**Background**

We supply makers of training simulators and remote-handling stations. They need a desktop haptic arm: the operator holds its handle, moves it freely in six axes, and feels the forces of a virtual or distant tool. They build it into consoles or stand it on a desk. We expect to sell 80 a year.

**Goals**

- The point about which the hand turns travels 500 mm sideways, 200 mm fore and aft and 350 mm in height overall.
- The hand rolls through 230°, tilts through 75° and twists the handle through 210°.
- At the centre of that space the hand feels 10 N at peak and 3 N continuously (a payload of 0.3 kg). Each hand rotation gives 0.78 N m at peak and 0.21 N m continuously.
- The positioning axes follow the hand at 180°/s, the hand rotations at 360°/s.
- Position is read to 0.03 mm. A virtual wall of 800 N/m feels solid.
- With the power off, the hand feels less than 1 N of the arm's weight.
- The grip reads a finger pinch and has one push button.

**Constraints**

- Base within 240 mm wide and 260 mm deep, without its cable; arm no heavier than 5 kg.
- It stands loose on a desk for light work, and can be bolted down.
- Our separate controller drives it: 350 W in all; 48 V for six motors, three channels of 5 A peak and three of 0.9 A peak; 5 V at 2 A for sensors. Its connector is a 50-pin D-sub.
- Handles are exchanged on an M6 thread.
- Dry indoor use, with hands close to every joint.

The designer's answer:

**What the hand asks of each axis**

The fingers sit about 60 mm from the wrist centre, so 10 N gives 10 × 0.06 = 0.6 N m at a hand rotation, and 3 N gives 0.18 N m. At the middle of the space, about 250 mm out, the vertical axis needs 10 × 0.31 = 3.1 N m.

**Layout**

1. **Two links of 200 mm on a turret.** The turret turns 100°, the upper arm lifts from -3° to 93°, and the elbow bends from 50° to 140°. At the smallest bend the wrist reaches 2 × 200 × cos 25° = 362.5 mm; at the largest, 137 mm.

2. **The elbow motor stays on the turret.** A motor at the elbow would be simpler, but its 260 g at 200 mm adds 0.26 × 9.81 × 0.2 = 0.51 N m, half of what the shoulder drive gives continuously. Instead, a link inside the upper arm joins two 16 mm cranks. This motor then sets the forearm's angle to the desk, and each of the two motors moves the wrist on a 200 mm lever only.

3. **The three hand axes meet in one point,** so turning the hand does not shift the wrist. The roll motor sits behind the elbow as a counterweight. The pitch motor sits 142 mm behind the wrist and works through a push rod; at the wrist its 75 g would add 0.10 N m about the elbow.

**Force without play: the three large axes**

4. **Rope drives.** Direct drive loses: 3 N at full reach needs 3 × 0.423 = 1.27 N m, fifteen times the 0.085 N m of a 30 mm motor. Gears lose on play: 0.1° at 363 mm is 0.6 mm. A 0.5 mm stainless rope from a grooved 8 mm capstan to a large drum has no tooth play.
   - Turret: 169.5 / 8.1 = 20.9:1, so 0.085 × 20.9 × 0.92 = 1.64 N m continuous and 4.2 N m peak.
   - Shoulder and elbow: 106.5 / 8.1 = 13.1:1, so 1.03 N m continuous and 3.2 N m peak.
   - The elbow needs 10 × 0.2 + 0.6 = 2.6 N m at peak and 0.78 N m continuously.

   The capstan's groove is 7.6 mm across its floor, 15 rope diameters. A spring holds one end of each rope at 55 N and takes up settling.

5. **The turret drum is also the turret's floor.** Its motor stands upright 90 mm behind the axis, in a bulge of the base. The other two motors lie crosswise before and behind the axis, so they balance each other.

6. **Springs carry the weight.** About 0.64 kg (estimate) hangs beyond the elbow: 0.64 × 9.81 × 0.2 = 1.26 N m, more than the shoulder motor holds. One tension spring on each of the shoulder and elbow drums therefore carries its own axis's share of the weight.

**Small drives for the hand**

7. **A 22 mm planetary gear motor and a 17:63 spur pair serve all three axes.** They give 0.064 × 3.71 = 0.24 N m before the pair's losses; 18:62 on the same centres would give only 0.22 N m. The motor lies 16 mm beside its axis. The elbow's front bearing sits flush in its hub, so the roll wheel passes it at 0.32 mm; standing 0.2 mm proud, it would leave 0.12 mm. The pair's 0.02 mm backlash is 0.02 / 12.6 × 60 = 0.1 mm at the fingers. Ropes would avoid the head's play, but a drum for this ratio would not fit a 29 mm housing.

**Structure**

8. **Carbon tubes between aluminium fittings.** The upper tube is 26 × 24 mm: 10 N at 0.4 m gives 4,000 / 473 = 8.5 MPa in bending. The forearm tube is 12 × 10 mm. The crank, hub and link of the elbow drive are 7075; most other milled pieces are 6061.

9. **Eighteen ball bearings, in pairs except on the link's two pins.** The turret's pair stands 35 mm apart, so 10 N downward at 0.42 m loads each by 4.2 / 0.035 = 120 N. Nuts, wave washers or a weight during bonding take out the play.

10. **Buffered pins stop the six driven axes** before a rope or lead runs out. Each axis homes on its buffer, then takes zero from the encoder's next index.

**Leads through moving joints**

11. Five leads rise through the 12 mm bore of the turret spindle. Two end at the turret's motors; three pass the hollow left trunnion and the arm tube, and leave through the hollow elbow axle. Two of these take a slack turn round the roll spindle. At the wrist the leads loop freely. The grip's lead plugs in at both ends, so the handle comes off its M6 thread.

**Making 80 a year**

No piece earns an injection mould.

- Base cover and turret shells: vacuum-formed ABS, then milled and painted. The walls lean 1° to leave the mould.
- Small covers and grip shells: resin prints, split so that supports stay inside.
- Frames, cheeks, turret drum, yoke, stem: milled aluminium, with related bearing seats bored in one set-up where access allows.
- Shoulder and elbow drums, lids, shafts: turned, then drilled or milled.
- Base plate and motor bridge: laser-cut sheet.
- Pinions and wheels: turned and hobbed steel.
- Bought: motors with 4,096-count encoders, bearings, ropes, tubes, rod ends, button, gland.

**Assembly and service**

1. Bond the tubes into their fittings on a jig plate.
2. Build plate, column, turret motor, spindle, deck and first rope.
3. Fit the elbow hub, pass the link in through the root's back, then add shaft and crank.
4. Close the cheeks round the arm; fit drums, ropes and balance springs. Set each rope spring to 14 mm.
5. Screw the cheeks to the deck, lower the base cover over the arm and fit the turret shells.
6. Add forearm, roll link, crank and pod, then the push rod.
7. Screw on the handle, plug in its lead and close the grip.

For service the covers come off by screws, and the base cover lifts off over the upper arm once the turret shells and the forearm are removed.

**Check against the brief**

- Travel: met, against 500, 200 and 350 mm. Sideways 2 × 362.5 × sin 50° = 555 mm; fore and aft at shoulder height 362.5 - 136.8 = 226 mm; height 396 mm, from 100 to 496 mm above the desk.
- Hand rotations: met; 257°, 87° and 242° for 230°, 75° and 210°.
- 3 N at the centre: to be tested. The torque is there: the turret needs 3 × 0.31 = 0.93 of its 1.64 N m, and the elbow 0.78 + 0.14 (weight its spring leaves) = 0.92 of its 1.03 N m. But the elbow and hand motors then work near their ratings under covers without a fan, so their temperatures must be worked out. 10 N: to be tested; the motors give it, but the rope springs, the ropes and the motors' shafts are still to be proved, as under the virtual wall below. At full reach with the handle pointing outward, the turret gives 4.2 / 0.423 = 9.9 N.
- Hand torque: to be tested. Before the spur pair's losses the drive gives 0.24 N m, and 0.9 A gives 0.064 × 0.9 / 0.25 × 3.71 = 0.85 N m. The pair may therefore lose 11% continuously and 8% at peak; 18:62 would allow 5%, and less than 2% at peak.
- Speed: met; 628 rpm at the turret motor, 789 rpm at the elbow motor when shoulder and elbow both turn, and about 2,450 rpm at the wrist motors, before their planetary heads. The back-EMF is 0.085 / 1.6 × 82.6 = 4.4 V at the elbow and, before the heads' losses, 0.064 / 0.25 × 23.3 = 6 V at the wrist, of 48 V.
- Free movement: to be tested; the drag of the 11 × 3.71 = 41:1 hand drives at the fingers isn't worked out yet.
- Resolution: met at the wrist centre; 0.023 mm per count at shoulder and elbow, 0.027 mm at the turret at full reach. Missed at the fingers, 60 mm further out: the turret's count is 0.031 mm, and the spur pair's 0.1 mm play lies beyond the encoder. Does the buyer need 0.03 mm there too?
- Virtual wall: to be tested. At 10 N, with the weight its balance spring leaves, the elbow rope can need (2.6 + 0.14) / 0.053 = 52 N. At full reach the turret's rope needs 4.2 / 0.085 = 49 N, and the shoulder's, with its own share of that weight, (10 × 0.2 + 0.14) / 0.053 = 40 N. With springs of 40 N, only friction on the drum would keep the sprung end from yielding, so all three hold 55 N. That is only 3 N to spare, so the springs' tolerance is still to be worked out. Loaded from its fixed end, a rope then carries 55 + 52 = 107 N. Its two runs leave the capstan almost opposite each other, so the motor's shaft bears about 60 N. Ropes and shafts must still be proved for these loads. The planetary heads also keep some play; how much reaches the fingers has to be calculated from the maker's figure.
- Weight felt: missed near the smallest reach. The springs leave an estimated 0.14 N m, or 0.7 N at 200 mm, on each of two axes. At the smallest reach they can add up to 0.28 / 0.137 = 2.0 N. Less than 1 N there, with the slot's gaiter fitted, allows 1 × 0.137 / 2 = 0.07 N m an axis, about 5% of the estimated 1.26 N m. Still to be worked out are two new springs, and anchors that can be adjusted and set on the finished arm. There is no brake, so an arm let go without power may drift.
- Pinch and button: met; a Hall sensor reads both levers.
- Base: met; 213 × 233 mm, with bulge and button, within 240 × 260 mm.
- Mass: the budget is 4.0 kg and my estimate by links is 4.3 kg. Both are under 5 kg; to be weighed.
- Standing loose: to be tested; by estimate it stands for light work. At 10 N it would tip near full reach, and sideways above about 7 N, so for more than 4 N the arm must be bolted down by its four M6 holes. Until told the arm is bolted, the controller caps its force at 4 N and the hand's torque, all three axes together, at 0.3 N m. In the worst pose, stretched forward and up, the hand is 0.44 m from the foot's edge, so these tip with 4 × 0.44 + 0.3 = 2.1 N m. The arm's weight holds 4.3 × 9.81 × 0.1 = 4.2 N m, less about 1.5 N m for the stretched links (estimate), which leaves 2.7 N m.
- Controller: met for the 50-pin plug and for continuous load; 48 × (3 × 1.6 + 3 × 0.25) = 266 W of 350 W, plus 0.52 A of 2 A at 5 V. All six peaks at once could ask for 48 × 17.7 = 850 W at full voltage, so the controller scales all six currents down together to stay within 340 W; to be tested.
- Handle thread: met; M6, 8 mm long.
- Dry indoor use: met with shielded bearings. The arm's slot is open, so it is not sealed against spills.
- Hands close to the joints: missed. Covers enclose the gears and drive ropes, but the slot, the crank and the push rod stay open to fingers. Still to be worked out are a guard over crank and push rod that clears the upper arm at every bend and roll, and a soft gaiter for the slot; its drag adds to the felt weight.

**Open nips and felt weight**

The model below doesn't have the guard, the gaiter, or the new balance springs with their adjustable anchors. All hold up its release, and so do the proof of ropes, rope springs and motor shafts, the motors' temperatures, the drag and play of the hand drives and the buyer's answer on 0.03 mm.

design.py (build123d, millimetres) builds the pieces and their assembly, and ends with product, the parts list, where each made piece names the folder of its shop programs. Its other words: bodies: what moves as one, the first standing still; joins: how the copies of a body hold; joints: a tree, each at 0 in the pose drawn; stops: copies that meet at the end of a range; loops: pins that close a linkage; couples: gears, screws, belts and cables; springs: their two ends; cables: drawn only; order: each copy with the way it comes from, and how far; show: about six seconds of the product at work; yearly: how many are made in a year; spec: the ratings, loads, sizes and flows of such a product; drives: what moves each axis; tools: tool points with their payload. Part 1 of 4:

FILE: design.py
"""Desktop haptic arm with force feedback on six axes and a finger pinch.

Each link has its own frame: X forward along the link, Y to the robot's left, Z up.
"""

import functools
import math

from build123d import *


# ---------------------------------------------------------------- skeleton
SHOULDER_Z = 160
UPPER_ARM = 200
FOREARM = 200
FOREARM_SIDE = 25  # the forearm runs to the right of the upper arm
YAW, LIFT, BEND, ROLL, PITCH, SPIN = 42, 65, 122, 54, 28, -18
YAW_RANGE, LIFT_RANGE, BEND_RANGE = (-50, 50), (-3, 93), (50, 140)
ROLL_RANGE, PITCH_RANGE, SPIN_RANGE = (-128.5, 128.5), (-43.5, 43.5), (-121, 121)
OVERRUN = 2  # degrees from the end of a range to its buffer

# ---------------------------------------------------------------- fits and standard parts
PRESS = 0.03  # interference of a turned shaft in a reamed hole
GRIP_FIT = 0.02  # a hole that grips a ground pin or motor shaft is this much smaller
RING_FIT, SMALL_RING_FIT = 0.015, 0.008  # N7 seat of a bearing that its load or preload keeps on a shoulder
SLIP = 0.03  # play of pilots and sliding seats
LOCK = 0.02  # play of a journal or a bearing's seat, which retaining compound fills
BOND = 0.1  # glue line, on the diameter
LEAD = 0.3  # lead-in chamfer
DRAFT = 1  # degrees that the walls of the large covers lean
LEAN = math.tan(math.radians(DRAFT))
PITCHES = {2: 0.4, 2.5: 0.45, 3: 0.5, 4: 0.7, 6: 1}
CLEARANCE = {2: 2.4, 2.5: 2.9, 3: 3.4, 4: 4.5}
SUNK_HEAD = 2.24  # ISO 10642 head, in thread diameters
BEARINGS = {6804: (20, 32, 7), 6800: (10, 19, 5), 688: (8, 16, 5), 686: (6, 13, 5), 695: (5, 13, 4), 685: (5, 11, 5), 684: (4, 9, 4)}
MAIN_SHOULDER = 23.5  # bears on the inner ring of a 6804
WAVE_WASHERS = {"shoulder": (26.4, 31.6, 0.4, 1.6), "elbow": (10, 12.6, 0.2, 0.8), "pivot": (5.1, 7, 0.15, 0.6)}  # bore, outside, sheet, working height

# ---------------------------------------------------------------- base
BASE_R, BASE_TOP, BASE_EDGE = 106.7, 97, 19
BULGE_X, BULGE_R, BULGE_BLEND = -90, 35.5, 25  # the bulge stands round the turret motor
BASE_WALL, BASE_MOUTH_R, SKIRT_Z = 2.5, 82, 3
FOOT_H, FOOT_R = 1, (96, 103)  # a rubber ring along the rim of the plate
PLATE_T = 6
PLATE_TOP = FOOT_H + PLATE_T
PLATE_INSET = BASE_WALL + 0.4
MOUNT_R = 80  # four M6 to bolt the arm down
COVER_SCREW_R, COVER_SCREW_ANGLES, COVER_BLOCK = 92, (38, 150, 210, 322), (20, 14)  # width and height of the blocks in the skirt
PANEL_Z = 31  # height of button and gland
PANEL_R, BUTTON_NUT, GLAND_NUT = 105.2, (16, 19, 2.5), (20, 24, 3)  # their flat seats; thread, flats and height of their nuts
GLAND_ANGLE, GLAND_SEAT, BUTTON_SEAT = 135, 30, 19
LABEL_W, LABEL_H, LABEL_Z, LABEL_DEPTH = 40, 35, 32.5, 0.3
COLUMN_D, COLUMN_TOP, COLUMN_BORE, COLUMN_SPIGOT, COLUMN_SCREW_R = 52, 75, 29, 32, 22
COLUMN_SEAT_Z, COLUMN_WAIST, COLUMN_WINDOW, COLUMN_WINDOW_Z = 33, 39, 14, 19
BRIDGE_T, PILLAR_D, PILLARS = 4, 10, [(-76, 26), (-76, -26)]
SPINDLE_BORE, SPINDLE_FLANGE, SPINDLE_FLANGE_T, SPINDLE_SCREW_R = 12, 38, 5, 14
BOARD_SIZE, BOARD_AT, BOARD_RISE, BOARD_T = (92, 54), (2, 57), 8, 1.6
SOCKET_H, POWER_SOCKET_H, FINE_SOCKET_H = 6, 9.9, 4.7  # 2 mm sockets for signals, 3 mm for the main motors, 1.25 mm for the wrist
BOARD_HOLES = [(x, y) for x in (-42, 42) for y in (-23, 23)]
BOARD_SOCKETS = {"power in": (-20, 20.5), "signals in": (-39, 0), "controls in": (10, 23), "button": (30, 23), "turret motor": (-26, -20.5), "shoulder motor": (-3, -20.5), "elbow motor": (20, -20.5),
                 "roll motor": (41, 9), "pitch motor": (41, -9), "pod": (33, 0)}

# ---------------------------------------------------------------- rope drives of axes 1 to 3
MOTOR_D, MOTOR_L, ENCODER_D, ENCODER_L = 30, 56, 26, 8
MOTOR_PILOT, MOTOR_SHAFT, MOTOR_SCREW_R, MOTOR_PLUG_Z = 15, 4, 11, -48
MOTOR_SHAFT_L = 13.5
CAPSTAN_D, CAPSTAN_Z, CAPSTAN_HUB, CAPSTAN_PITCH, WRAPS = 8, (2, 14.5), (9, 3.8), 0.6, 3
CAPSTAN_GROOVE, GROOVE_DEPTH, GROOVE_FLOOR = (6.7, CAPSTAN_Z[1]), 0.2, 0.29  # a helical groove beds the rope on its floor and both flanks; the rope walks 4.2 along it at most
FLAT = 0.5  # depth of the flat on a shaft
ROPE_D = 0.5  # 7 x 49, which runs on 15 times its diameter
CAPSTAN_RUN = CAPSTAN_D - 2 * GROOVE_DEPTH + ROPE_D
ROPE_GAP = 1.5  # between capstan and drum
DECK_R, DECK_Z = -BULGE_X - CAPSTAN_D / 2 - ROPE_GAP, (80, 90)
DECK_STOP_R, DECK_ANCHOR, DECK_TENSIONER = 70, (73, -12), (63.5, 0.6, -15)  # a tensioner: x, y, and the way to its notch
DECK_WINDOW_X, DECK_WINDOW = 41, (34, 38)
WELL_X, WELL_Z, WELL_CORNER = 79, sum(DECK_Z) / 2, 5  # eyelet and tensioner stand in a well of the deck, so both ends of the rope pull within the height of its rim
DRUM_R, DRUM_Y, DRUM_W, DRUM_WEB = 53, 36, 8, 4
DRUM_SCREW_R, DRUM_STOP_R, DRUM_ANCHOR, DRUM_TENSIONER = 7.2, 40, (-42, 13), (-29, -14.5, 138)
DRUM_DOWEL, DRUM_DOWEL_IN, DRUM_DOWEL_SLOT = 3, 5, 3.8  # the register centres a drum; its dowel stands in a radial slot and only clocks it
NOTCH_W, NOTCH_R = 10, 2.5  # the rope's ends cross in a notch of each rim
TENSIONER_T, TENSIONER_H, TENSIONER_FOOT, TENSIONER_SCREW_Y = 6, 5, 2, 6.5
STUD_D, STUD_L, STUD_NOSE, STUD_THREAD, STUD_BARREL = 2.5, 32, 7, 18, (3.5, 4)  # its barrel is swaged on the rope's end
ROPE_SPRING, ROPE_SPRING_L = dict(wire=0.9, outer=4.7, coils=10, free=18.7), 14  # the nut sets this length, which gives 55 N
BUFFER_PIN, BUFFER_D, BUFFER_L = 4, 7, 6
MOTOR_SWING = 27  # the turret's motors lie this far before and behind the plumb line
MOTOR_REACH = DRUM_R + ROPE_GAP + CAPSTAN_D / 2
MOTOR_X, MOTOR_Z = MOTOR_REACH * math.sin(math.radians(MOTOR_SWING)), SHOULDER_Z - MOTOR_REACH * math.cos(math.radians(MOTOR_SWING))
MOTOR_TORQUE, ROPE_EFFICIENCY = 0.085, 0.92  # N m, continuous
TURRET_RATIO = (2 * DECK_R + ROPE_D) / CAPSTAN_RUN
DRUM_RATIO = (2 * DRUM_R + ROPE_D) / CAPSTAN_RUN
SPRING_ARM, SPRING_ANCHOR, SPRING_PIN, SPRING_NECK = 18, (57, 101), 5, 3.4
CHEEK_HOOK_Y, DRUM_HOOK_Y = 52.5, 51.5  # each spring leans inward, between its drum's rim and the dish of the shell
SPRING_PHASE, ELBOW_PHASE = -164, -140  # each drum's spring pin against the link that it balances
STOP_ANGLE = -106  # of the shoulder's stop pin in the left cheek
SHOULDER_SPRING = dict(wire=2, outer=14, coils=25, free=68)  # lengths inside the hooks
ELBOW_SPRING = dict(wire=1.4, outer=12, coils=32, free=61)  # slim, to pass over the tensioner of its rope

# ---------------------------------------------------------------- turret
TURRET_R, TURRET_Z, DOME_H, SHELL_WALL = 87.5, 98, 66.5, 2.5
DISH_Y, DISH_Z, DISH_R, DISH_EDGE = 62, 151, 52, 10
SLOT_Y, SLOT_Z, SLOT_FLOOR_R, SLOT_EDGE = 20, 185, 15, 9  # half the width at a height
SLOT_FRONT, SLOT_REAR = (177, -37.5), (150, 26.5)  # each floor's height on axis 1, and its rise in degrees
SHELL_SCREWS = [(69.5, 150), (-36, 201)]
SEAM = 0.3
CHEEK_Y, CHEEK_T, HORN_T, HORN_PAD, MOTOR_SEAT_T, EAR_H = 23, 12, 3.5, 6, 5, 8
CHEEK_SCREWS, CHEEK_SCREW_Y, CHEEK_DOWELS, CHEEK_WAY, CHEEK_WAY_Z = (-54, 66), 30.5, (-45, 46), 8, 101
DOWEL_DEPTH, DOWEL_SLOT = 6, 5.5  # the front dowel of each cheek stands in a slot

# ---------------------------------------------------------------- upper arm
ROOT_R, ROOT_Y, ROOT_BORE, LID_T, LID_PILOT = 36, 15, 41, 4, 1.5
ROOT_SCREW_R, ROOT_SCREW_ANGLES = 30.5, (72, 144, 216, 288)
TUBE_D, TUBE_BORE, TUBE_Z, TUBE_X = 26, 24, 9, (32, 169)  # the tube lies above the line of the axes
SOCKET_D, SOCKET_END, ROOT_FLAT = 29, 48, 34.5
COLLAR_D, COLLAR_L = 28, 10
TRUNNION_BORE = 7
LINK_R, LINK_ANGLE = 16, 185  # a link in the tube drives the elbow: radius of both cranks, and their angle from the forearm
LINK_Y, LINK_EYE, LINK_BAR, LINK_SHIM, LINK_PLAY = (-4.8, -0.8), 16, (-4.75, 1.75), 0.5, 0.6  # the bar lies below the line of its pins
LINK_PIN_HEAD, LINK_PIN_THREAD, LINK_WAY = (7.5, 3), 5, (6, 18.5, 9.8)  # the link goes in by a slot in the root's back: width, length, height
ELBOW_R, ELBOW_Y, ELBOW_EDGE, ELBOW_STEP = 30.5, (-10, 13), 6, -17  # the cover parts beside the forearm, and behind this step along the tube
BRACKET_R, BRACKET_Y, BRACKET_FLOOR, BRACKET_NECK, BRACKET_BORE, SPIGOT_L = 27, (-7, 11), 6, 25, 21, 16
ELBOW_BORE, AXLE_END, ELBOW_SEAT, ELBOW_FACE_Y, ELBOW_HUB, ELBOW_FLANGE = 7, -15, (-11.8, 5.2), -11, 34, 42  # the front bearing lies flush in the hub, clear of the roll wheel
HUB_SLOT = (228, 3.2)  # the link's slot in the elbow hub: the way that it opens, and its floor's distance from the axis
HUB_SLOT_Z = (-LINK_Y[1] - LINK_SHIM, -LINK_Y[0] + LINK_SHIM)
ELBOW_SCREW_R, ELBOW_SCREW_ANGLES, ELBOW_STOP_R, ELBOW_STOP = 14, (35, 68, 101), 17, 50  # angles from the forearm
CAP_SCREWS, RING_SCREWS = [(14, 14), (-14, -14)], [(23.3, 7), (-12, -21.2)]

# ---------------------------------------------------------------- geared drives of axes 4 to 6
MODULE, PINION_TEETH, WHEEL_TEETH, SHIFT, BACKLASH = 0.4, 17, 63, 0.3, 0.01
CENTRES = MODULE * (PINION_TEETH + WHEEL_TEETH) / 2
SMALL_D, SMALL_L, SMALL_CAP, SMALL_PILOT, SMALL_SHAFT, SMALL_SCREW_R, SMALL_PLUG_Z = 22, 42, (16, 3), 10, 3, 8.5, -36
MOTOR_PLATE, WHEEL_Z, PINION_Z, FRONT_PLATE = 5, (6, 11), (5.5, 11.5), (12, 18)  # from the motor's face
WHEEL_BORE, WHEEL_FLAT, STOP_R, STOP_PIN, STOP_D, WING_R = 5, 0.4, 9.8, 2, 4, 11.3
FRONT_JOURNAL = BEARINGS[686][0] - LOCK
MOTOR_ROOM = SMALL_D / 2 + 0.3
ROLL_LIFT = 1.3  # the roll wheel stands clear of the heads of its motor's screws
BAND_R, BAND_W, BAND_HALF, BAND_GAP = 12.3, 6, 7.4, 13  # the band on a motor takes two cover screws
ROLL_FACE, PITCH_FACE, SPIN_FACE = -19.5, -6, 4  # where each motor's face lies along its axis

# ---------------------------------------------------------------- the three oblong housings
HALF, TOP, CORNER, WALL = 14.5, 31, 9, 1.4
BUMP_R, BUMP_Z = 17.5, (3.5, 13.5)  # over each wheel, from the motor's face
FRAME_HALF, FRAME_TOP, RIDGE_Y, RIDGE_Z, WALL_X, COVER_PAD = 12.4, 29, 7.4, 22, -6.4, 1.8
SINK, DEEP_SINK = 0.2, 0.7  # cover screws lie below the surface
MOTOR_RIB = (-61, -59.5)  # the long housing's tail bears on the roll motor
HOUSING_REAR, HOUSING_NECK, NECK_GAP, NECK_D = -67, 34, 0.6, 27
HOUSING_ROWS = [(0, 14.5, 31, 9), (6, 14.5, 30.4, 9), (12, 14.5, 28.6, 9.3), (18, 14.5, 25.3, 10), (24, 14.4, 20.2, 11.3), (29, 14.2, 15.8, 12.8), (34, 13.9, 14.1, 13.6)]  # x, half width, top, corner
TOP_SCREW_X, TOP_SCREW_Y, BROW_SCREW, BROW_ANGLE, SIDE_SCREW = -33.5, 5.3, (22.7, 21.1), 41, (-17, 19.3)
ROLL_SEAT, ROLL_END, ROLL_WINDOW, ROLL_WAIST, ROLL_GROOVE_X = (27, 32), 41.5, (17, 25), (8, 2.5), 11
AXLE_BORE, DOG_X, DOG = 6, 37, (2, 1.5)  # the point of a set screw enters the hollow roll spindle
CRANK_X, CROSS_Y, CROWN_ROWS = 74, (-25.6, 35.5), [(35.5, 0), (38.5, 1.8), (41, 4.6), (42, 7)]  # y, inset
CROSS_SCREW, END_SCREW = (53.5, -9), (65, 8.5)
PITCH_REAR = 45.3
POD_TOP, POD_REAR, POD_EDGE = 30.3, -45, 5.5
NOSE_ROWS = [(13, HALF, POD_TOP, CORNER), (17, 14.5, 30.1, 9.2), (21, 14.3, 28.7, 10.5), (24, 13, 24.5, 11.5), (26, 10.3, 17, 9.8), (27, 7, 8.5, 6.6)]  # z, half width, top, corner
POD_TOP_SCREW, POD_TAIL_SCREW, POD_SIDE_SCREW, POD_GROMMET = -20, -37.5, -21, (-8, -20)

# ---------------------------------------------------------------- forearm tube, yoke and push rod
FLANGE_X, FLANGE_T, FLANGE_COLLAR, FLANGE_L, FLANGE_SCREW_Y = 88, 2, 14.4, 6, 9.3
FORE_TUBE_D, FORE_TUBE_BORE, FORE_TUBE_X = 12, 10, (80, 147)
YOKE_COLLAR, YOKE_X, YOKE_Y, YOKE_W, YOKE_BEND, YOKE_HUB, YOKE_HUB_Y = 15.5, (137, 147), (-23.5, -16), 8, 10, 14, -29
CRANK, CRANK_Y, CRANK_HUB = 20, (-30.6, -26), 14
ROD_D, ROD_BORE, ROD_Y, EYE_D, EYE_L, BALL_W = 5, 3.1, -34, 11, 15, 5
POD_BAR_Y, POST_D = (-12.2, 0), 6

# ---------------------------------------------------------------- handle
STEM_Z, STEM_X, STEM_Y = (28, 73.7), 8, 6.5
CLAMP_AT, CLAMP_LUG, SLIT_W, SLIT_END = (-6.5, 31.5), (-9.5, 36), 2, 42  # the stem's foot is slit, and clamps the handle shaft
HANDLE_THREAD, HANDLE_PILOT, PILOT_L, PILOT_DEPTH = (35, 43), 6.5, 5.5, 8.2  # M6 handle connector, with a pilot for the clamp
PILOT_FLAT, CLOCK_Z = 2.75, 31  # a set screw on the flat of the pilot sets the handle's angle
PIVOT_Y, PIVOT_Z, LEVER_L, LEVER_W, LEVER_T, PINCH = 4, 68, 38, 8, 2.6, 22
LEVER_HEEL, LEVER_TOE, FORK_DROP, FORK_W, MAGNET_Y, MAGNET = 4.7, 2.2, 4.6, LEVER_W + 0.4, 1, (3, 2)
PINCH_SPRING, SPRING_CUP, SPRING_CUP_Z, SPRING_WAY_Z = dict(wire=0.6, outer=6, coils=12, free=30), (6.5, 1.2), -15, 54.3
GRIP_X, GRIP_Y, GRIP_Z, GRIP_SPLIT, GRIP_WALL, NECK_Y = (5, 49), 15, (68, 88), 79, 1.8, 8.3
GRIP_SCREWS, SPINE_SCREWS, SWITCH_X, SWITCH_H, BUTTON_WAY, GRIP_LEAD_X = [(30, 8.7), (30, -8.7)], (13.5, 42), 36, 12, 4.2, 21
SPINE_END, SPINE_Y, SPINE_Z, HEAD_SEAT = 45.5, 5, (71.2, 75), (5.2, 1.4)  # the stem runs on through the grip, and carries the hand's force
HALL_AT, GRIP_SOCKET, SWITCH_LEGS = (4.4, 0), (GRIP_LEAD_X, 0), (6.5, 4.5)
LEAD_D, MOTOR_LEAD_D, GRIP_BUSH = 2.3, 1.8, 4
GRIP_LEAD_Z = GRIP_SPLIT - GRIP_BUSH / 2

# ---------------------------------------------------------------- link frames
X, Y, Z = Vector(1, 0, 0), Vector(0, 1, 0), Vector(0, 0, 1)


def on(frame, point=(0, 0, 0), axis=Z, x=None):
    """The place at a point of a frame, with its own Z along axis."""
    return frame * Plane(point, x_dir=x, z_dir=axis).location


def polar(r, angle):
    return r * math.cos(math.radians(angle)), r * math.sin(math.radians(angle))


def ring_of(r, count, first=0):
    return [polar(r, first + 360 * k / count) for k in range(count)]


BASE = Rot(0, 0, -90)
TURRET = BASE * Rot(0, 0, YAW)
SHOULDER = TURRET * Pos(0, 0, SHOULDER_Z)
UPPER = SHOULDER * Rot(0, -LIFT, 0)
ELBOW = UPPER * Pos(UPPER_ARM, 0, 0)
FORE = ELBOW * Pos(0, -FOREARM_SIDE, 0) * Rot(0, BEND, 0)
WRIST = FORE * Rot(ROLL, 0, 0)
CRANK_ARM = WRIST * Pos(CRANK_X, 0, 0) * Rot(0, PITCH, 0)
ROD = CRANK_ARM * Pos(0, ROD_Y, -CRANK) * Rot(0, -PITCH, 0)
POD = WRIST * Pos(FOREARM, 0, 0) * Rot(0, PITCH, 0)
HANDLE = POD * Rot(0, 0, SPIN)
LEVERS = [HANDLE * Rot(0, 0, turn) * Pos(0, PIVOT_Y, PIVOT_Z) * Rot(PINCH, 0, 0) for turn in (0, 180)]
PINCH_SEAT = (HANDLE.inverse() * LEVERS[0] * Pos(0, STEM_Y - PIVOT_Y + SPRING_CUP[1], SPRING_CUP_Z + 2.6)).position - Z * PINCH_SPRING["outer"] / 2

# Seats of button and gland in the base cover: Z outward, square to its wall.
PANELS = [on(Rot(0, 0, angle) * Pos(PANEL_R, 0, PANEL_Z) * Rot(0, -DRAFT, 0), axis=X, x=Y) for angle in (0, GLAND_ANGLE)]
# Drums: Z outward, X toward the spring pin. The elbow drum keeps the forearm's angle to the desk.
DRUMS = [on(SHOULDER * Rot(0, -pin, 0), (0, side * DRUM_Y, 0), side * Y, X) for side, pin in ((1, LIFT + SPRING_PHASE), (-1, LIFT - BEND + ELBOW_PHASE))]
# Main motors: Z along the shaft from the face, X toward the plug.
MOTOR_FACE_Y = CHEEK_Y + CHEEK_T - MOTOR_SEAT_T
MOTORS = [on(BASE, (BULGE_X, 0, COLUMN_TOP), Z, X), on(TURRET, (MOTOR_X, MOTOR_FACE_Y, MOTOR_Z), Y, -X), on(TURRET, (-MOTOR_X, -MOTOR_FACE_Y, MOTOR_Z), -Y, X)]
# Wrist drives: Z along the driven axis from the motor's face, X toward the motor.
ROLL_PLANE = Plane((ROLL_FACE, 0, 0), x_dir=Z, z_dir=X)
PITCH_PLANE = Plane((CRANK_X, PITCH_FACE, 0), x_dir=-X, z_dir=-Y)
SPIN_PLANE = Plane((0, 0, SPIN_FACE), x_dir=-X, z_dir=Z)
DRIVES = [FORE * ROLL_PLANE.location, WRIST * PITCH_PLANE.location, POD * SPIN_PLANE.location]
WHEELS = [drive * Rot(0, 0, angle) for drive, angle in zip(DRIVES, (ROLL, -PITCH, SPIN))]
PINIONS = [drive * Pos(CENTRES, 0, 0) * Rot(0, 0, (180 * (PINION_TEETH + 1) - angle * WHEEL_TEETH) / PINION_TEETH) for drive, angle in zip(DRIVES, (ROLL, -PITCH, SPIN))]
SMALL_SCREWS = [[(CENTRES, SMALL_SCREW_R), (CENTRES - SMALL_SCREW_R, 0)], *[[(CENTRES, SMALL_SCREW_R), (CENTRES, -SMALL_SCREW_R)]] * 2]

# Cover screws: the head's middle and the way out, in the link's frame.
BROW = Vector(math.sin(math.radians(BROW_ANGLE)), 0, math.cos(math.radians(BROW_ANGLE)))
HOUSING_SCREWS = {side: [(Vector(TOP_SCREW_X, side * TOP_SCREW_Y, TOP - DEEP_SINK), Z), (Vector(BROW_SCREW[0], side * TOP_SCREW_Y, BROW_SCREW[1]) - BROW * 2 * SINK, BROW)] for side in (1, -1)}
HOUSING_SCREWS[-1].append((Vector(SIDE_SCREW[0], SINK - HALF, SIDE_SCREW[1]), -Y))
CROSS_SCREWS = {side: [(Vector(*CROSS_SCREW, side * (HALF - SINK)), side * Z), (Vector(END_SCREW[0], CROSS_Y[0], side * END_SCREW[1]), -Y)] for side in (1, -1)}
POD_SCREWS = {side: [(Vector(-POD_TOP, side * TOP_SCREW_Y, POD_TOP_SCREW), -X)] for side in (1, -1)}
POD_SCREWS[-1].append((Vector(0, SINK - HALF, POD_TAIL_SCREW), -Y))
POD_SCREWS[1].append((Vector(POD_SIDE_SCREW, HALF - SINK, SPIN_FACE + MOTOR_PLATE / 2), Y))
ELBOW_SCREWS = {1: [(Vector(x, ELBOW_Y[1], z), Y) for x, z in CAP_SCREWS], -1: [(Vector(x, ELBOW_Y[0], z), -Y) for x, z in RING_SCREWS]}

# ---------------------------------------------------------------- features that many pieces share
LOW = (Align.CENTER, Align.CENTER, Align.MIN)


def across(y):
    """The plane at y for a side view (x, z); a positive amount extrudes toward -Y."""
    return Plane.XZ.offset(-y)


def boss(d, length, along, *points, mode=Mode.ADD):
    with Locations(*[Plane(p, z_dir=along).location for p in points]):
        Cylinder(d / 2, length, align=LOW, mode=mode)


def bore(d, depth, along, *points):
    boss(d, depth, along, *points, mode=Mode.SUBTRACT)


def block(x, y, z, mode=Mode.ADD):
    with Locations((sum(x) / 2, sum(y) / 2, sum(z) / 2)):
        Box(abs(x[1] - x[0]), abs(y[1] - y[0]), abs(z[1] - z[0]), mode=mode)


def tapped(d, depth, along, *points):
    """A blind thread, with the tap drill's hole two pitches deeper."""
    bore(d, depth, along, *points)
    bore(d - PITCHES[d], depth + 2 * PITCHES[d], along, *points)


def mouth(d, size, along, *points):
    """A 45 degree countersink on a hole of diameter d."""
    with Locations(*[Plane(p, z_dir=along).location for p in points]):
        Cone(d / 2 + size, d / 2, size, align=LOW, mode=Mode.SUBTRACT)


def sunk(d, depth, along, *points):
    """The clearance hole of a countersunk screw."""
    bore(CLEARANCE[d], depth, along, *points)
    mouth(CLEARANCE[d], (SUNK_HEAD * d - CLEARANCE[d]) / 2, along, *points)


def seat(d, depth, along, *points):
    """A fitting bore with its lead-in."""
    bore(d, depth, along, *points)
    mouth(d, LEAD, along, *points)


def section(*corners):
    """Half section of a turned piece from corners (diameter, z) or (diameter, z, chamfer)."""
    points = [Vector(c[0] / 2, 0, c[1]) for c in corners]
    path = []
    for k, (p, c) in enumerate(zip(points, corners)):
        near = (points[k - 1], points[(k + 1) % len(points)])
        path += [p + (q - p).normalized() * c[2] for q in near] if len(c) > 2 else [p]
    return Face(Wire.make_polygon(path))


def arc_slot(r, first, last, width):
    """A round-ended slot about the origin between two angles."""
    half, middle = width / 2, (first + last) / 2
    tips = [Vector(polar(r, a)) + Vector(polar(half, a + turn)) for a, turn in ((first, -90), (last, 90))]
    arcs = [[polar(r + half, a) for a in (first, middle, last)], [polar(r + half, last), tips[1], polar(r - half, last)],
            [polar(r - half, a) for a in (last, middle, first)], [polar(r - half, first), tips[0], polar(r + half, first)]]
    return Face(Wire([Edge.make_three_point_arc(*a) for a in arcs]))


def stop_slot(r, middle, swing, buffer, play=0.4):
    """The slot in which a buffered pin swings through a range and its overrun."""
    half = (swing[1] - swing[0]) / 2 + OVERRUN - math.degrees(play / 2 / r)
    return arc_slot(r, middle - half, middle + half, buffer + play)


def oblong(half, top, corner):
    """Section of a housing: half round about the driven axis, square with round corners over the motor."""
    k = corner * (1 - math.sqrt(0.5))
    return Face(Wire([
        Edge.make_line((half, 0), (half, top - corner)),
        Edge.make_three_point_arc((half, top - corner), (half - k, top - k), (half - corner, top)),
        Edge.make_line((half - corner, top), (corner - half, top)),
        Edge.make_three_point_arc((corner - half, top), (k - half, top - k), (-half, top - corner)),
        Edge.make_line((-half, top - corner), (-half, 0)),
        Edge.make_three_point_arc((-half, 0), (0, -half), (half, 0))]))


def gear_outline(module, teeth, shift, backlash):
    """Involute teeth of 20 degrees, one of them on +X."""
    pitch_r, slant = module * teeth / 2, math.radians(20)
    base_r, tip_r, root_r = pitch_r * math.cos(slant), pitch_r + module * (1 + shift), pitch_r - module * (1.25 - shift)
    unwound = lambda r: math.tan(a := math.acos(min(base_r / r, 1))) - a
    half = lambda r: math.degrees((math.pi / 2 + 2 * shift * math.tan(slant) - backlash / module) / teeth + unwound(pitch_r) - unwound(r))
    radii, step, edges = (root_r, (root_r + tip_r) / 2, tip_r), 360 / teeth, []
    for k in range(teeth):
        rise = [polar(r, k * step - half(r)) for r in radii]
        fall = [polar(r, k * step + half(r)) for r in radii[::-1]]
        edges += [Edge.make_three_point_arc(*rise), Edge.make_three_point_arc(rise[2], polar(tip_r, k * step), fall[0]),
                  Edge.make_three_point_arc(*fall), Edge.make_line(fall[2], polar(root_r, (k + 1) * step - half(root_r)))]
    return Face(Wire(edges))


def cover_screw_seats(screws, pad):
    """Pads that bear on the frame, and the countersinks through them."""
    for head, out in screws:
        boss(5.6, pad - 0.9, -out, head - out * 0.9)
        sunk(2, pad + 1, -out, head)
        bore(SUNK_HEAD * 2, 2, out, head)


# ================================================================ base
def base_plan(inset):
    with BuildPart(mode=Mode.PRIVATE) as plan:
        with BuildSketch():
            Circle(BASE_R - inset)
            with Locations((BULGE_X, 0)):
                Circle(BULGE_R - inset)
        extrude(amount=-1)
        fillet([e for e in plan.edges().filter_by(Axis.Z) if abs(e.center().Y) > 1], BULGE_BLEND + inset)
    return plan.faces().sort_by(Axis.Z)[-1]


@functools.cache
def base_skin(inset):
    with BuildPart(mode=Mode.PRIVATE) as skin:
        extrude(base_plan(inset).moved(Pos(0, 0, SKIRT_Z)), amount=BASE_TOP - SKIRT_Z - inset, dir=Z, taper=DRAFT)
        fillet(skin.faces().sort_by(Axis.Z)[-1].edges(), BASE_EDGE - inset)
    return skin.part


def wall_r(z):
    """The inside radius of the base cover's skirt."""
    return BASE_R - BASE_WALL - (z - SKIRT_Z) * LEAN


def panel_nut(d, flats, height):
    """A nut inside the cover; two of its edges bear on the round wall."""
    return make_nut(d, flats, height).moved(Pos(0, 0, math.sqrt(wall_r(PANEL_Z) ** 2 - (flats / 2) ** 2) - PANEL_R - height))


def make_base_cover():
    with BuildPart() as cover:
        add(base_skin(0))
        add(base_skin(BASE_WALL), mode=Mode.SUBTRACT)
        bore(2 * BASE_MOUTH_R, 2 * BASE_WALL, -Z, (0, 0, BASE_TOP))
        with BuildPart(mode=Mode.SUBTRACT):  # shallow field for the label
            block((BASE_R - 10, BASE_R + 1), (-LABEL_W / 2, LABEL_W / 2), (LABEL_Z - LABEL_H / 2, LABEL_Z + LABEL_H / 2))
            add(base_skin(LABEL_DEPTH), mode=Mode.SUBTRACT)
        for place, nut, flat in zip(PANELS, (BUTTON_NUT, GLAND_NUT), (BUTTON_SEAT, GLAND_SEAT)):  # 16 mm push button, M20 gland
            with Locations(place):
                Cylinder(flat / 2, 3, align=LOW, mode=Mode.SUBTRACT)
                Cylinder((nut[0] + 0.3) / 2, 4 * BASE_WALL, mode=Mode.SUBTRACT)
    return cover.part


def make_cover_block():  # cemented in the skirt, it stands on the base plate
    width, high = COVER_BLOCK
    with BuildPart() as piece:
        Cone(wall_r(PLATE_TOP), wall_r(PLATE_TOP + high), high, align=LOW)
        block((COVER_SCREW_R - 4.5, BASE_R), (-width / 2, width / 2), (0, high), Mode.INTERSECT)
        bore(4, 5, Z, (COVER_SCREW_R, 0, 0))  # for an M3 insert
        bore(CLEARANCE[3], high, Z, (COVER_SCREW_R, 0, 0))
    return piece.part


def board_posts():
    return [(BOARD_AT[0] + x, BOARD_AT[1] + y) for x, y in BOARD_HOLES]


def make_base_plate():
    with BuildPart() as plate:
        extrude(base_plan(PLATE_INSET), amount=PLATE_T, dir=Z)
        bore(COLUMN_SPIGOT + 0.3, PLATE_T, Z, (0, 0, 0))
        sunk(4, PLATE_T, Z, *ring_of(COLUMN_SCREW_R, 4, 45), *PILLARS)
        sunk(3, PLATE_T, Z, *[polar(COVER_SCREW_R, a) for a in COVER_SCREW_ANGLES])
        bore(6, PLATE_T, Z, *ring_of(MOUNT_R, 4, 45))
        bore(3, PLATE_T, Z, *board_posts())
    return plate.part


def make_foot():
    with BuildPart() as foot:
        with BuildSketch():
            Circle(FOOT_R[1])
            Circle(FOOT_R[0], mode=Mode.SUBTRACT)
        extrude(amount=FOOT_H)
    return foot.part


def make_column():
    outer, low, high = BEARINGS[6804][1], COLUMN_WINDOW_Z + COLUMN_WINDOW / 2 + 2, COLUMN_TOP - 11
    with BuildPart() as column:
        revolve(section((COLUMN_BORE, PLATE_TOP - 2), (COLUMN_SPIGOT, PLATE_TOP - 2, LEAD), (COLUMN_SPIGOT, PLATE_TOP), (COLUMN_D, PLATE_TOP, 0.5),
                        (COLUMN_D, low), (COLUMN_WAIST, low), (COLUMN_WAIST, high), (COLUMN_D, high), (COLUMN_D, COLUMN_TOP, 0.5), (outer, COLUMN_TOP, 0.5), (outer, COLUMN_SEAT_Z), (COLUMN_BORE, COLUMN_SEAT_Z)), Axis.Z)
        tapped(4, 8, Z, *[(*p, PLATE_TOP) for p in ring_of(COLUMN_SCREW_R, 4, 45)])
        tapped(3, 7.5, -Z, *[(*p, COLUMN_TOP) for p in ring_of(COLUMN_SCREW_R, 4, 45)])
        bore(COLUMN_WINDOW, COLUMN_D, X, (0, 0, COLUMN_WINDOW_Z))  # the harness comes out here
    return column.part


def spacer(size, length):
    """A sleeve between the outer rings of two bearings."""
    inner, outer, _ = BEARINGS[size]
    hole = round(outer - (outer - inner) / 3.5)
    with BuildPart() as sleeve:
        revolve(section((hole, 0), (outer - 0.1, 0, 0.2), (outer - 0.1, length, 0.2), (hole, length)), Axis.Z)
    return sleeve.part


def make_column_spacer():
    return spacer(6804, COLUMN_TOP - COLUMN_SEAT_Z - 2 * BEARINGS[6804][2])


def make_spindle():
    d, end, top = BEARINGS[6804][0] - LOCK, COLUMN_SEAT_Z - 5, DECK_Z[0] + SPINDLE_FLANGE_T
    with BuildPart() as spindle:
        revolve(section((SPINDLE_BORE, end, 0.5), (d, end, 0.7), (d, COLUMN_TOP), (MAIN_SHOULDER, COLUMN_TOP), (MAIN_SHOULDER, DECK_Z[0]),
                        (SPINDLE_FLANGE - SLIP, DECK_Z[0], LEAD), (SPINDLE_FLANGE - SLIP, top, LEAD), (SPINDLE_BORE, top, 0.5)), Axis.Z)
        bore(3, SPINDLE_FLANGE_T, -Z, *[(*p, top) for p in ring_of(SPINDLE_SCREW_R, 4, 45)])
    return spindle.part


def make_pillar():
    length = COLUMN_TOP - PLATE_TOP
    with BuildPart() as pillar:
        revolve(section((0, 0), (PILLAR_D, 0, 0.5), (PILLAR_D, length, 0.5), (0, length)), Axis.Z)
        tapped(4, 10, Z, (0, 0, 0))
        tapped(4, 10, -Z, (0, 0, length))
    return pillar.part


def motor_screws(x=0, y=0):
    return [(x + u, y + v) for u, v in ring_of(MOTOR_SCREW_R, 4, 45)]


def make_bridge():
    with BuildPart() as bridge:
        with BuildSketch() as outline:
            Polygon((COLUMN_D / 2 + 2, -27), (COLUMN_D / 2 + 2, 27), (-84, 34), (BULGE_X - 16, 14), (BULGE_X - 16, -14), (-84, -34), align=None)
            fillet(outline.vertices(), 9)
            Circle(COLUMN_BORE / 2, mode=Mode.SUBTRACT)  # its rim holds the upper bearing down
            with Locations((-46, 0)):
                RectangleRounded(30, 34, 6, mode=Mode.SUBTRACT)
            with Locations((BULGE_X, 0)):
                Circle(MOTOR_PILOT / 2 + 0.15, mode=Mode.SUBTRACT)
        extrude(amount=BRIDGE_T)
        sunk(3, BRIDGE_T, -Z, *[(*p, BRIDGE_T) for p in ring_of(COLUMN_SCREW_R, 4, 45) + motor_screws(BULGE_X)])
        sunk(4, BRIDGE_T, -Z, *[(*p, BRIDGE_T) for p in PILLARS])
        bore(BUFFER_PIN - GRIP_FIT, BRIDGE_T, Z, (-DECK_STOP_R, 0, 0))
    return bridge.part


def capstan_blank():
    hole, (start, end), hub = MOTOR_SHAFT + 0.02, CAPSTAN_Z, CAPSTAN_Z[0] + CAPSTAN_HUB[1]
    with BuildPart() as capstan:
        revolve(section((hole, start, 0.2), (CAPSTAN_HUB[0], start, 0.2), (CAPSTAN_HUB[0], hub, 0.2), (CAPSTAN_D, hub), (CAPSTAN_D, end, LEAD), (hole, end)), Axis.Z)
        bore(2, CAPSTAN_D, X, (0, 0, (start + hub) / 2))  # set screw on the shaft's flat
    return capstan.part


def make_capstan():  # bonded on the motor's shaft
    (start, end), floor, over = CAPSTAN_GROOVE, CAPSTAN_D / 2 - GROOVE_DEPTH, GROOVE_DEPTH + 0.03
    half, flare = GROOVE_FLOOR / 2, over * math.tan(math.radians(30))
    groove = Face(Wire.make_polygon([(floor, 0, -half), (floor + over, 0, -half - flare), (floor + over, 0, half + flare), (floor, 0, half)]))
    turn = sweep(groove, Wire([Edge.make_helix(CAPSTAN_PITCH, CAPSTAN_PITCH, floor)]), is_frenet=True)
    with BuildPart() as capstan:
        add(capstan_blank())
        for k in range(round((end - start) / CAPSTAN_PITCH) + 1):
            add(turn.moved(Pos(0, 0, start + k * CAPSTAN_PITCH)), mode=Mode.SUBTRACT)
    return capstan.part


def make_junction_board():
    with BuildPart() as board:
        with BuildSketch():
            RectangleRounded(*BOARD_SIZE, 2)
            with Locations(*BOARD_HOLES):
                Circle(1.6, mode=Mode.SUBTRACT)
        extrude(amount=BOARD_T)
    return board.part


# ================================================================ turret
def tensioner_screws(x, y, turn):
    return [(x + u, y + v) for u, v in ring_of(TENSIONER_SCREW_Y, 2, turn + 90)]


def make_deck():  # drum of axis 1 and floor of the turret
    low, top = DECK_Z
    beam = CHEEK_Y + CHEEK_T + 4
    with BuildPart() as deck:
        boss(2 * DECK_R, top - low, Z, (0, 0, low))
        with BuildSketch(Plane.XY.offset(low)) as windows:
            Circle(DECK_R - 5)
            Rectangle(2 * DECK_R, 2 * beam, mode=Mode.SUBTRACT)
            Rectangle(8, 2 * DECK_R, mode=Mode.SUBTRACT)
            with Locations((-DECK_R, 0)):
                Rectangle(2 * (DECK_R - 34), 2 * DECK_R, mode=Mode.SUBTRACT)
            with Locations((DECK_WINDOW_X, 0), (-DECK_WINDOW_X, 0)):
                Rectangle(*DECK_WINDOW)
        extrude(amount=top - low, mode=Mode.SUBTRACT)
        fillet([e for e in deck.edges().filter_by(Axis.Z) if abs(e.center().Y) > 1], 5)
        extrude(stop_slot(DECK_STOP_R, 180, YAW_RANGE, BUFFER_D).moved(Pos(0, 0, low)), amount=top - low, dir=Z, mode=Mode.SUBTRACT)
        seat(SPINDLE_FLANGE, SPINDLE_FLANGE_T, Z, (0, 0, low))
        bore(SPINDLE_BORE + 0.5, top - low, Z, (0, 0, low))
        sunk(3, top - low, -Z, *[(*p, top) for p in ring_of(SPINDLE_SCREW_R, 4, 45)])
        bore(4, top - low, -Z, *[(x, s * CHEEK_SCREW_Y, top) for x in CHEEK_SCREWS for s in (1, -1)])
        seat(4 - GRIP_FIT, top - low, -Z, *[(x, s * (CHEEK_Y + CHEEK_T / 2), top) for x in CHEEK_DOWELS for s in (1, -1)])
        with BuildSketch(Plane.XY.offset(top)):  # the rope's ends come in through this notch
            with Locations((DECK_R, 0)):
                RectangleRounded(20, NOTCH_W, 3.5)
        extrude(amount=low - top, mode=Mode.SUBTRACT)
        fillet(deck.edges().filter_by(Axis.Z).filter_by_position(Axis.X, DECK_R - 1, DECK_R), NOTCH_R)
        with BuildSketch(Plane.XY.offset(WELL_Z)):  # the well, from the front window to the rim
            with Locations((DECK_WINDOW_X, 0)):
                RectangleRounded(WELL_X - DECK_WINDOW_X, DECK_WINDOW[1], WELL_CORNER, align=(Align.MIN, Align.CENTER))
        extrude(amount=top - WELL_Z, mode=Mode.SUBTRACT)
        bore(3, WELL_Z - low, -Z, *[(*p, WELL_Z) for p in (DECK_ANCHOR, *tensioner_screws(*DECK_TENSIONER))])
    return deck.part


def stop_pin_place():
    x, z = polar(DRUM_STOP_R, STOP_ANGLE)
    return x, SHOULDER_Z + z


def horn_pad(z):
    return round(CHEEK_Y - SHELL_WALL - slot_y(z + HORN_PAD / 2), 2)


def cheek(side):
    """A side plate of the turret: bearing seat, motor seat, a window for the other motor, and two horns for the shell."""
    inner, outer, foot = side * CHEEK_Y, side * (CHEEK_Y + CHEEK_T), DECK_Z[1]
    rear, front, ear = CHEEK_SCREWS[0] - 6, CHEEK_SCREWS[1] + 6, DECK_Z[1] + EAR_H
    way = side * Y
    with BuildPart() as plate:
        with BuildSketch(across(inner)) as outline:
            Polygon((rear, foot), (front, foot), (front, ear), (61, ear), (61, 110), (22, 143), (22, 182), (-22, 182), (-22, 150), (-48, 120), (-48, ear), (rear, ear), align=None)
            fillet([v for v in outline.vertices() if v.Y > 180], 21)
            fillet([v for v in outline.vertices() if ear + 1 < v.Y < 155], 8)
        extrude(amount=CHEEK_T, dir=way)
        with BuildSketch(across(inner)):
            for screw in SHELL_SCREWS:
                SlotCenterPoint((screw[0] / 2, (SHOULDER_Z + screw[1]) / 2), screw, 8)
        extrude(amount=HORN_T, dir=way)
        for x, z in SHELL_SCREWS:  # a pad meets the shell's leaning wall
            boss(HORN_PAD, horn_pad(z), -way, (x, inner, z))
        if side > 0:
            seat(BEARINGS[6804][1] - RING_FIT, BEARINGS[6804][2], way, (0, inner, SHOULDER_Z))
        else:  # this ring slides in an H7 seat, on a wave washer that preloads both bearings
            seat(BEARINGS[6804][1], BEARINGS[6804][2] + WAVE_WASHERS["shoulder"][3], way, (0, inner, SHOULDER_Z))
        bore(COLUMN_BORE, CHEEK_T, way, (0, inner, SHOULDER_Z))
        bore(MOTOR_D + 1, CHEEK_T - MOTOR_SEAT_T, way, (side * MOTOR_X, inner, MOTOR_Z))
        bore(MOTOR_PILOT + 0.1, CHEEK_T, way, (side * MOTOR_X, inner, MOTOR_Z))
        sunk(3, MOTOR_SEAT_T, -way, *[(x, outer, z) for x, z in motor_screws(side * MOTOR_X, MOTOR_Z)])
        with BuildSketch(across(inner)):  # the other motor comes out through this window, socket and all
            with Locations((-side * MOTOR_X, MOTOR_Z)):
                Circle((MOTOR_D + 1) / 2)
                with Locations((side * 14, 0)):
                    RectangleRounded(14, 13, 3.2)
        extrude(amount=CHEEK_T, dir=way, mode=Mode.SUBTRACT)
        bore(2.5, 2 * HORN_T, -way, *[(x, inner + side * HORN_T, z) for x, z in SHELL_SCREWS])
        bore(4, CHEEK_T, -way, (SPRING_ANCHOR[0], outer, SPRING_ANCHOR[1]))
        if side > 0:
            seat(BUFFER_PIN - GRIP_FIT, CHEEK_T, -way, (stop_pin_place()[0], outer, stop_pin_place()[1]))
            bore(CHEEK_WAY, CHEEK_T, way, (0, inner, CHEEK_WAY_Z))  # way of the arm's harness
        bore(CLEARANCE[4], EAR_H, Z, *[(x, side * CHEEK_SCREW_Y, foot) for x in CHEEK_SCREWS])
        seat(4 + GRIP_FIT, DOWEL_DEPTH, Z, (CHEEK_DOWELS[0], (inner + outer) / 2, foot))
        with BuildSketch(Plane.XY.offset(foot)):
            with Locations((CHEEK_DOWELS[1], (inner + outer) / 2)):
                SlotOverall(DOWEL_SLOT, 4 + GRIP_FIT)
        extrude(amount=DOWEL_DEPTH, mode=Mode.SUBTRACT)
    return plate.part


def make_left_cheek():
    return cheek(1)


def make_right_cheek():
    return cheek(-1)


def make_drum():  # shoulder and elbow each have one
    d = BEARINGS[6804][0]
    with BuildPart() as drum:
        revolve(section((TRUNNION_BORE, 1), (d, 1), (d, 0, LEAD), (2 * DRUM_R, 0, LEAD), (2 * DRUM_R, DRUM_W, LEAD), (2 * DRUM_R - 6, DRUM_W),
                        (2 * DRUM_R - 6, DRUM_WEB), (TRUNNION_BORE, DRUM_WEB, 0.5)), Axis.Z)
        with BuildSketch():
            add(stop_slot(DRUM_STOP_R, sum(LIFT_RANGE) / 2 + SPRING_PHASE - STOP_ANGLE, LIFT_RANGE, BUFFER_D))
            with Locations(*[polar(31, a) for a in (100, -100)]):
                Circle(15)
            with Locations((-DRUM_SCREW_R, 0)):
                SlotOverall(DRUM_DOWEL_SLOT, DRUM_DOWEL + GRIP_FIT)
        extrude(amount=DRUM_WEB, mode=Mode.SUBTRACT)
        with BuildSketch(Plane.XY.offset(DRUM_WEB)):  # the rope's ends come in through this notch
            with Locations((-DRUM_R, 0)):
                Rectangle(12, NOTCH_W)
            with Locations((-DRUM_R, 0)):  # round jaws spare the rope
                Rectangle(6, NOTCH_W + 2 * NOTCH_R)
            with Locations(*[(-math.sqrt((DRUM_R - NOTCH_R) ** 2 - (NOTCH_W / 2 + NOTCH_R) ** 2), s * (NOTCH_W / 2 + NOTCH_R)) for s in (1, -1)]):
                Circle(NOTCH_R, mode=Mode.SUBTRACT)
        extrude(amount=DRUM_W, mode=Mode.SUBTRACT)
        bore(CLEARANCE[3], DRUM_WEB, Z, *ring_of(DRUM_SCREW_R, 3))
        bore(3, DRUM_WEB, Z, DRUM_ANCHOR, *tensioner_screws(*DRUM_TENSIONER))
        bore(4, DRUM_WEB, Z, (SPRING_ARM, 0, 0))
    return drum.part


def make_rope_tensioner():  # the stud on the rope's end passes it along X; behind it stand the spring and the nut
    with BuildPart() as bridge:
        with BuildSketch(Plane.YZ) as outline:
            Rectangle(2 * TENSIONER_SCREW_Y + 6.4, TENSIONER_FOOT, align=LOW[1:])
            Rectangle(TENSIONER_H, TENSIONER_H, align=LOW[1:])
            fillet([v for v in outline.vertices() if abs(v.X) < TENSIONER_H and v.Y > 1], 1)
        extrude(amount=TENSIONER_T / 2, both=True)
        bore(STUD_D + 0.2, TENSIONER_T, X, (-TENSIONER_T / 2, 0, TENSIONER_H / 2))
        bore(CLEARANCE[3], TENSIONER_FOOT, Z, *tensioner_screws(0, 0, 0))
    return bridge.part


def spring_ends(k):
    """Where the hooks of balance spring k bear: behind the necks of the cheek's pin and the drum's pin."""
    fixed = (TURRET * Pos(SPRING_ANCHOR[0], (1, -1)[k] * CHEEK_HOOK_Y, SPRING_ANCHOR[1])).position
    moving = (DRUMS[k] * Pos(SPRING_ARM, 0, DRUM_HOOK_Y - DRUM_Y)).position
    way = (moving - fixed).normalized() * SPRING_NECK / 2
    return fixed - way, moving + way


def spring_length(k):
    return (spring_ends(k)[1] - spring_ends(k)[0]).length


def coil(sizes, length):
    with BuildPart() as spring:
        with BuildSketch():
            Circle(sizes["outer"] / 2)
            Circle(sizes["outer"] / 2 - sizes["wire"], mode=Mode.SUBTRACT)
        extrude(amount=length)
    return spring.part


def make_shoulder_spring():
    return coil(SHOULDER_SPRING, spring_length(0))


def make_elbow_spring():
    return coil(ELBOW_SPRING, spring_length(1))


def make_rope_spring():
    return coil(ROPE_SPRING, ROPE_SPRING_L)


def slot_y(z):
    """Half the width of the arm's slot."""
    return SLOT_Y + (z - SLOT_Z) * LEAN

def slot_room(floor, way, inset):
    """The front (way 1) or rear (way -1) part of the slot, over its sloping floor."""
    height, slope = floor[0] - inset / math.cos(math.radians(floor[1])), math.tan(math.radians(floor[1]))
    with BuildPart(mode=Mode.PRIVATE) as room:
        with BuildSketch(Plane.XZ):
            Polygon(*[(0, height), (way * 110, height + 110 * slope), (way * 110, 260), (0, 260)][::way], align=None)
        extrude(amount=2 * SLOT_Y, both=True)
        with BuildSketch(Plane.YZ):
            Polygon(*[(side * (slot_y(z) + inset), z) for side, z in ((1, 0), (1, 300), (-1, 300), (-1, 0))], align=None)
        extrude(amount=120, both=True, mode=Mode.INTERSECT)
        fillet([e for e in room.edges() if abs(e.center().Y) > 1 and 1 < abs(e.center().X) < 100 and e.center().Z < 250], SLOT_FLOOR_R + inset)
    return room.part


@functools.cache
def turret_skin(inset):
    r, height = TURRET_R - inset - (SHOULDER_Z - TURRET_Z) * LEAN, DOME_H - inset
    with BuildPart(mode=Mode.PRIVATE) as skin:
        with BuildSketch(Plane.XZ):
            with BuildLine():
                start = math.degrees(math.atan(LEAN * height / r))
                dome = EllipticalCenterArc((0, SHOULDER_Z), r, height, start_angle=start, arc_size=90 - start)
                foot = (dome @ 0).X + ((dome @ 0).Y - TURRET_Z + inset) * LEAN
                Polyline(dome @ 1, (0, TURRET_Z - inset), (foot, TURRET_Z - inset), dome @ 0)
            make_face()
        revolve(axis=Axis.Z)
        with BuildSketch(Plane.YZ):  # dished sides
            with Locations(Pos(DISH_Y, DISH_Z) * Rot(0, 0, DRAFT)):
                with Locations((DISH_R, 0)):
                    Circle(DISH_R + inset)
                with Locations((-inset, 0)):
                    Rectangle(60, 100, align=(Align.MIN, Align.MIN))
            mirror(about=Plane.YZ)
        extrude(amount=100, both=True, mode=Mode.SUBTRACT)
        fillet(skin.edges(Select.NEW), DISH_EDGE - inset)
        add(slot_room(SLOT_FRONT, 1, inset) + slot_room(SLOT_REAR, -1, inset), mode=Mode.SUBTRACT)
        fillet([e for e in skin.edges(Select.NEW) if e.distance_to((0, 0, SHOULDER_Z)) > 45], SLOT_EDGE - inset)
    return skin.part


SHELL_HEADS = {side: [(Vector(x, side * (slot_y(z) + SINK), z), -side * Y) for x, z in SHELL_SCREWS] for side in (1, -1)}


def turret_shell(side):
    way = side * Y
    with BuildPart() as shell:
        add(turret_skin(0))
        add(turret_skin(SHELL_WALL), mode=Mode.SUBTRACT)
        block((-100, 100), (side * SEAM / 2, side * 100), (0, 300), Mode.INTERSECT)
        with BuildSketch(Plane.XZ):  # the arm's root turns in here, and the shell goes down over it
            with Locations((0, SHOULDER_Z - 20)):
                SlotCenterToCenter(40, 2 * ROOT_R + 2, rotation=90)
        extrude(amount=CHEEK_Y + 1, dir=way, mode=Mode.SUBTRACT)
        for head, out in SHELL_HEADS[side]:
            sunk(2.5, 5, way, head)
            bore(SUNK_HEAD * 2.5, 1, out, head)
    return shell.part


def make_left_shell():
    return turret_shell(1)


def make_right_shell():
    return turret_shell(-1)


# ================================================================ upper arm
def root_screws(y):
    return [(x, y, z) for x, z in (polar(ROOT_SCREW_R, a) for a in ROOT_SCREW_ANGLES)]


def eye_room():
    """What an eye of the elbow link sweeps, about its crank's axis."""
    first, last = (LINK_ANGLE - bend for bend in BEND_RANGE[::-1])
    return arc_slot(LINK_R, first - 7, last + 7, LINK_EYE + 2 * LINK_PLAY)


def make_root():
    with BuildPart() as root:
        with BuildSketch(Plane.XZ):
            Circle(ROOT_R)
            with Locations((0, TUBE_Z)):
                Rectangle(ROOT_FLAT, SOCKET_D + 1, align=(Align.MIN, Align.CENTER))
            with Locations((ROOT_FLAT, 0)):
                Rectangle(10, 2 * ROOT_R, align=(Align.MIN, Align.CENTER), mode=Mode.SUBTRACT)
            for a in ROOT_SCREW_ANGLES[1:]:  # windows between the screws
                add(arc_slot(28.5, a + 17, min(a + 55, 320), 9), mode=Mode.SUBTRACT)
        extrude(amount=ROOT_Y, both=True)
        fillet([e for e in root.edges().filter_by(Axis.Y) if 20 < e.center().X < 30 and e.center().Z > 20], 8)
        boss(SOCKET_D, SOCKET_END - ROOT_FLAT, -X, (SOCKET_END, 0, TUBE_Z))
        seat(ROOT_BORE, 2 * ROOT_Y, -Y, (0, ROOT_Y, 0))
        mouth(ROOT_BORE, LEAD, Y, (0, -ROOT_Y, 0))
        extrude(across(ROOT_Y) * eye_room(), amount=ROOT_Y - LINK_Y[0] + LINK_PLAY, dir=-Y, mode=Mode.SUBTRACT)
        seat(TUBE_D + BOND, SOCKET_END - TUBE_X[0], -X, (SOCKET_END, 0, TUBE_Z))
        bore(BRACKET_BORE, SOCKET_END - 10, -X, (SOCKET_END, 0, TUBE_Z))
        with BuildSketch(Plane.YZ.offset(-ROOT_R)):
            with Locations((sum(LINK_Y) / 2, LINK_WAY[2])):
                SlotOverall(LINK_WAY[1], LINK_WAY[0], rotation=90)
        extrude(amount=ROOT_R - 12, mode=Mode.SUBTRACT)
        tapped(3, 7.5, -Y, *root_screws(ROOT_Y))
        tapped(3, 7.5, Y, *root_screws(-ROOT_Y))
    return root.part


def lid_outside(end):
    """Pilot, disc and trunnion of a lid of the root; z runs outward from the arm's middle."""
    d = BEARINGS[6804][0] - LOCK
    return [(ROOT_BORE - SLIP, ROOT_Y - LID_PILOT, LEAD), (ROOT_BORE - SLIP, ROOT_Y), (2 * ROOT_R, ROOT_Y), (2 * ROOT_R, ROOT_Y + LID_T, 0.5),
            (MAIN_SHOULDER, ROOT_Y + LID_T), (MAIN_SHOULDER, CHEEK_Y), (d, CHEEK_Y), (d, end, LEAD)]


def make_left_lid():  # carries the shoulder drum and lets the harness in
    end = DRUM_Y + 1
    with BuildPart() as lid:
        revolve(section(*lid_outside(end), (TRUNNION_BORE, end, LEAD), (TRUNNION_BORE, ROOT_Y - LID_PILOT, 1.5)), Axis.Z)
        sunk(3, LID_T, -Z, *[(*polar(ROOT_SCREW_R, a), ROOT_Y + LID_T) for a in ROOT_SCREW_ANGLES])
        tapped(3, 7, -Z, *[(*p, end) for p in ring_of(DRUM_SCREW_R, 3, -SPRING_PHASE)])
        bore(DRUM_DOWEL - GRIP_FIT, DRUM_DOWEL_IN + 2, -Z, (*polar(-DRUM_SCREW_R, -SPRING_PHASE), end))
    return lid.part


LID_SEAT = (12.5, CHEEK_Y + BEARINGS[6804][2])  # the elbow shaft's two bearings lie between these


def make_right_lid():  # the elbow shaft runs through its trunnion
    outer = BEARINGS[688][1] + LOCK
    with BuildPart() as lid:
        revolve(section(*lid_outside(LID_SEAT[1]), (outer, LID_SEAT[1], LEAD), (outer, LID_SEAT[0]), (round(outer) - 2, LID_SEAT[0]), (round(outer) - 2, LID_SEAT[0] - 1),
                        (22, LID_SEAT[0] - 1, LEAD), (22, ROOT_Y - LID_PILOT)), Axis.Z)
        sunk(3, LID_T, -Z, *[(*polar(ROOT_SCREW_R, a), ROOT_Y + LID_T) for a in ROOT_SCREW_ANGLES])
    return lid.part


def make_lid_spacer():
    return spacer(688, LID_SEAT[1] - LID_SEAT[0] - 2 * BEARINGS[688][2])


ROOT_CRANK_Z = (LINK_SHIM - LINK_Y[0], LID_SEAT[0] - 1.5)
SHAFT_TURN = LINK_ANGLE - 180 - ELBOW_PHASE  # from the drum's spring pin to the shaft's flat, which faces away from the link


def make_elbow_shaft():  # z runs outward from the arm's middle
    d, flange, start, end = BEARINGS[688][0], BEARINGS[6804][0], ROOT_CRANK_Z[0], DRUM_Y + 1
    with BuildPart() as shaft:
        revolve(section((0, start), (d - LOCK, start, LEAD), (d - LOCK, LID_SEAT[1]), (d + 2.4, LID_SEAT[1]), (d + 2.4, LID_SEAT[1] + 1), (flange - LOCK, LID_SEAT[1] + 1, LEAD), (flange - LOCK, end, LEAD), (0, end)), Axis.Z)
        block((d / 2 - FLAT, d), (-d, d), ROOT_CRANK_Z, Mode.SUBTRACT)
        bore(3, end - LID_SEAT[1] - 1, -Z, *[(*p, end) for p in ring_of(DRUM_SCREW_R, 3, -SHAFT_TURN)])
        bore(DRUM_DOWEL - GRIP_FIT, end - LID_SEAT[1] - 1, -Z, (*polar(-DRUM_SCREW_R, -SHAFT_TURN), end))
    return shaft.part


def lever_outline(hub, eye, length):
    """Two circles and their tangents: the hub about the origin, the eye on -Y."""
    lean = math.degrees(math.asin((hub - eye) / length))
    (a, b), (c, d) = polar(hub, -lean), polar(eye, -lean)
    return Face(Wire([Edge.make_three_point_arc((a, b), (0, hub), (-a, b)), Edge.make_line((-a, b), (-c, d - length)),
                      Edge.make_three_point_arc((-c, d - length), (0, -length - eye), (c, d - length)), Edge.make_line((c, d - length), (a, b))]))


def make_root_crank():  # z runs outward from the arm's middle
    d, (near, far) = BEARINGS[688][0], ROOT_CRANK_Z
    with BuildPart() as crank:
        extrude(lever_outline(10, 4, LINK_R).moved(Pos(0, 0, near) * Rot(0, 0, -90)), amount=far - near, dir=Z)
        boss(d + 2.4, LID_SEAT[0] - far, Z, (0, 0, far))
        seat(d, LID_SEAT[0] - near, -Z, (0, 0, LID_SEAT[0]))
        bore(4, far - near, Z, (-LINK_R, 0, near))
        bore(3, 11, X, (0, 0, (near + far) / 2))
    return crank.part
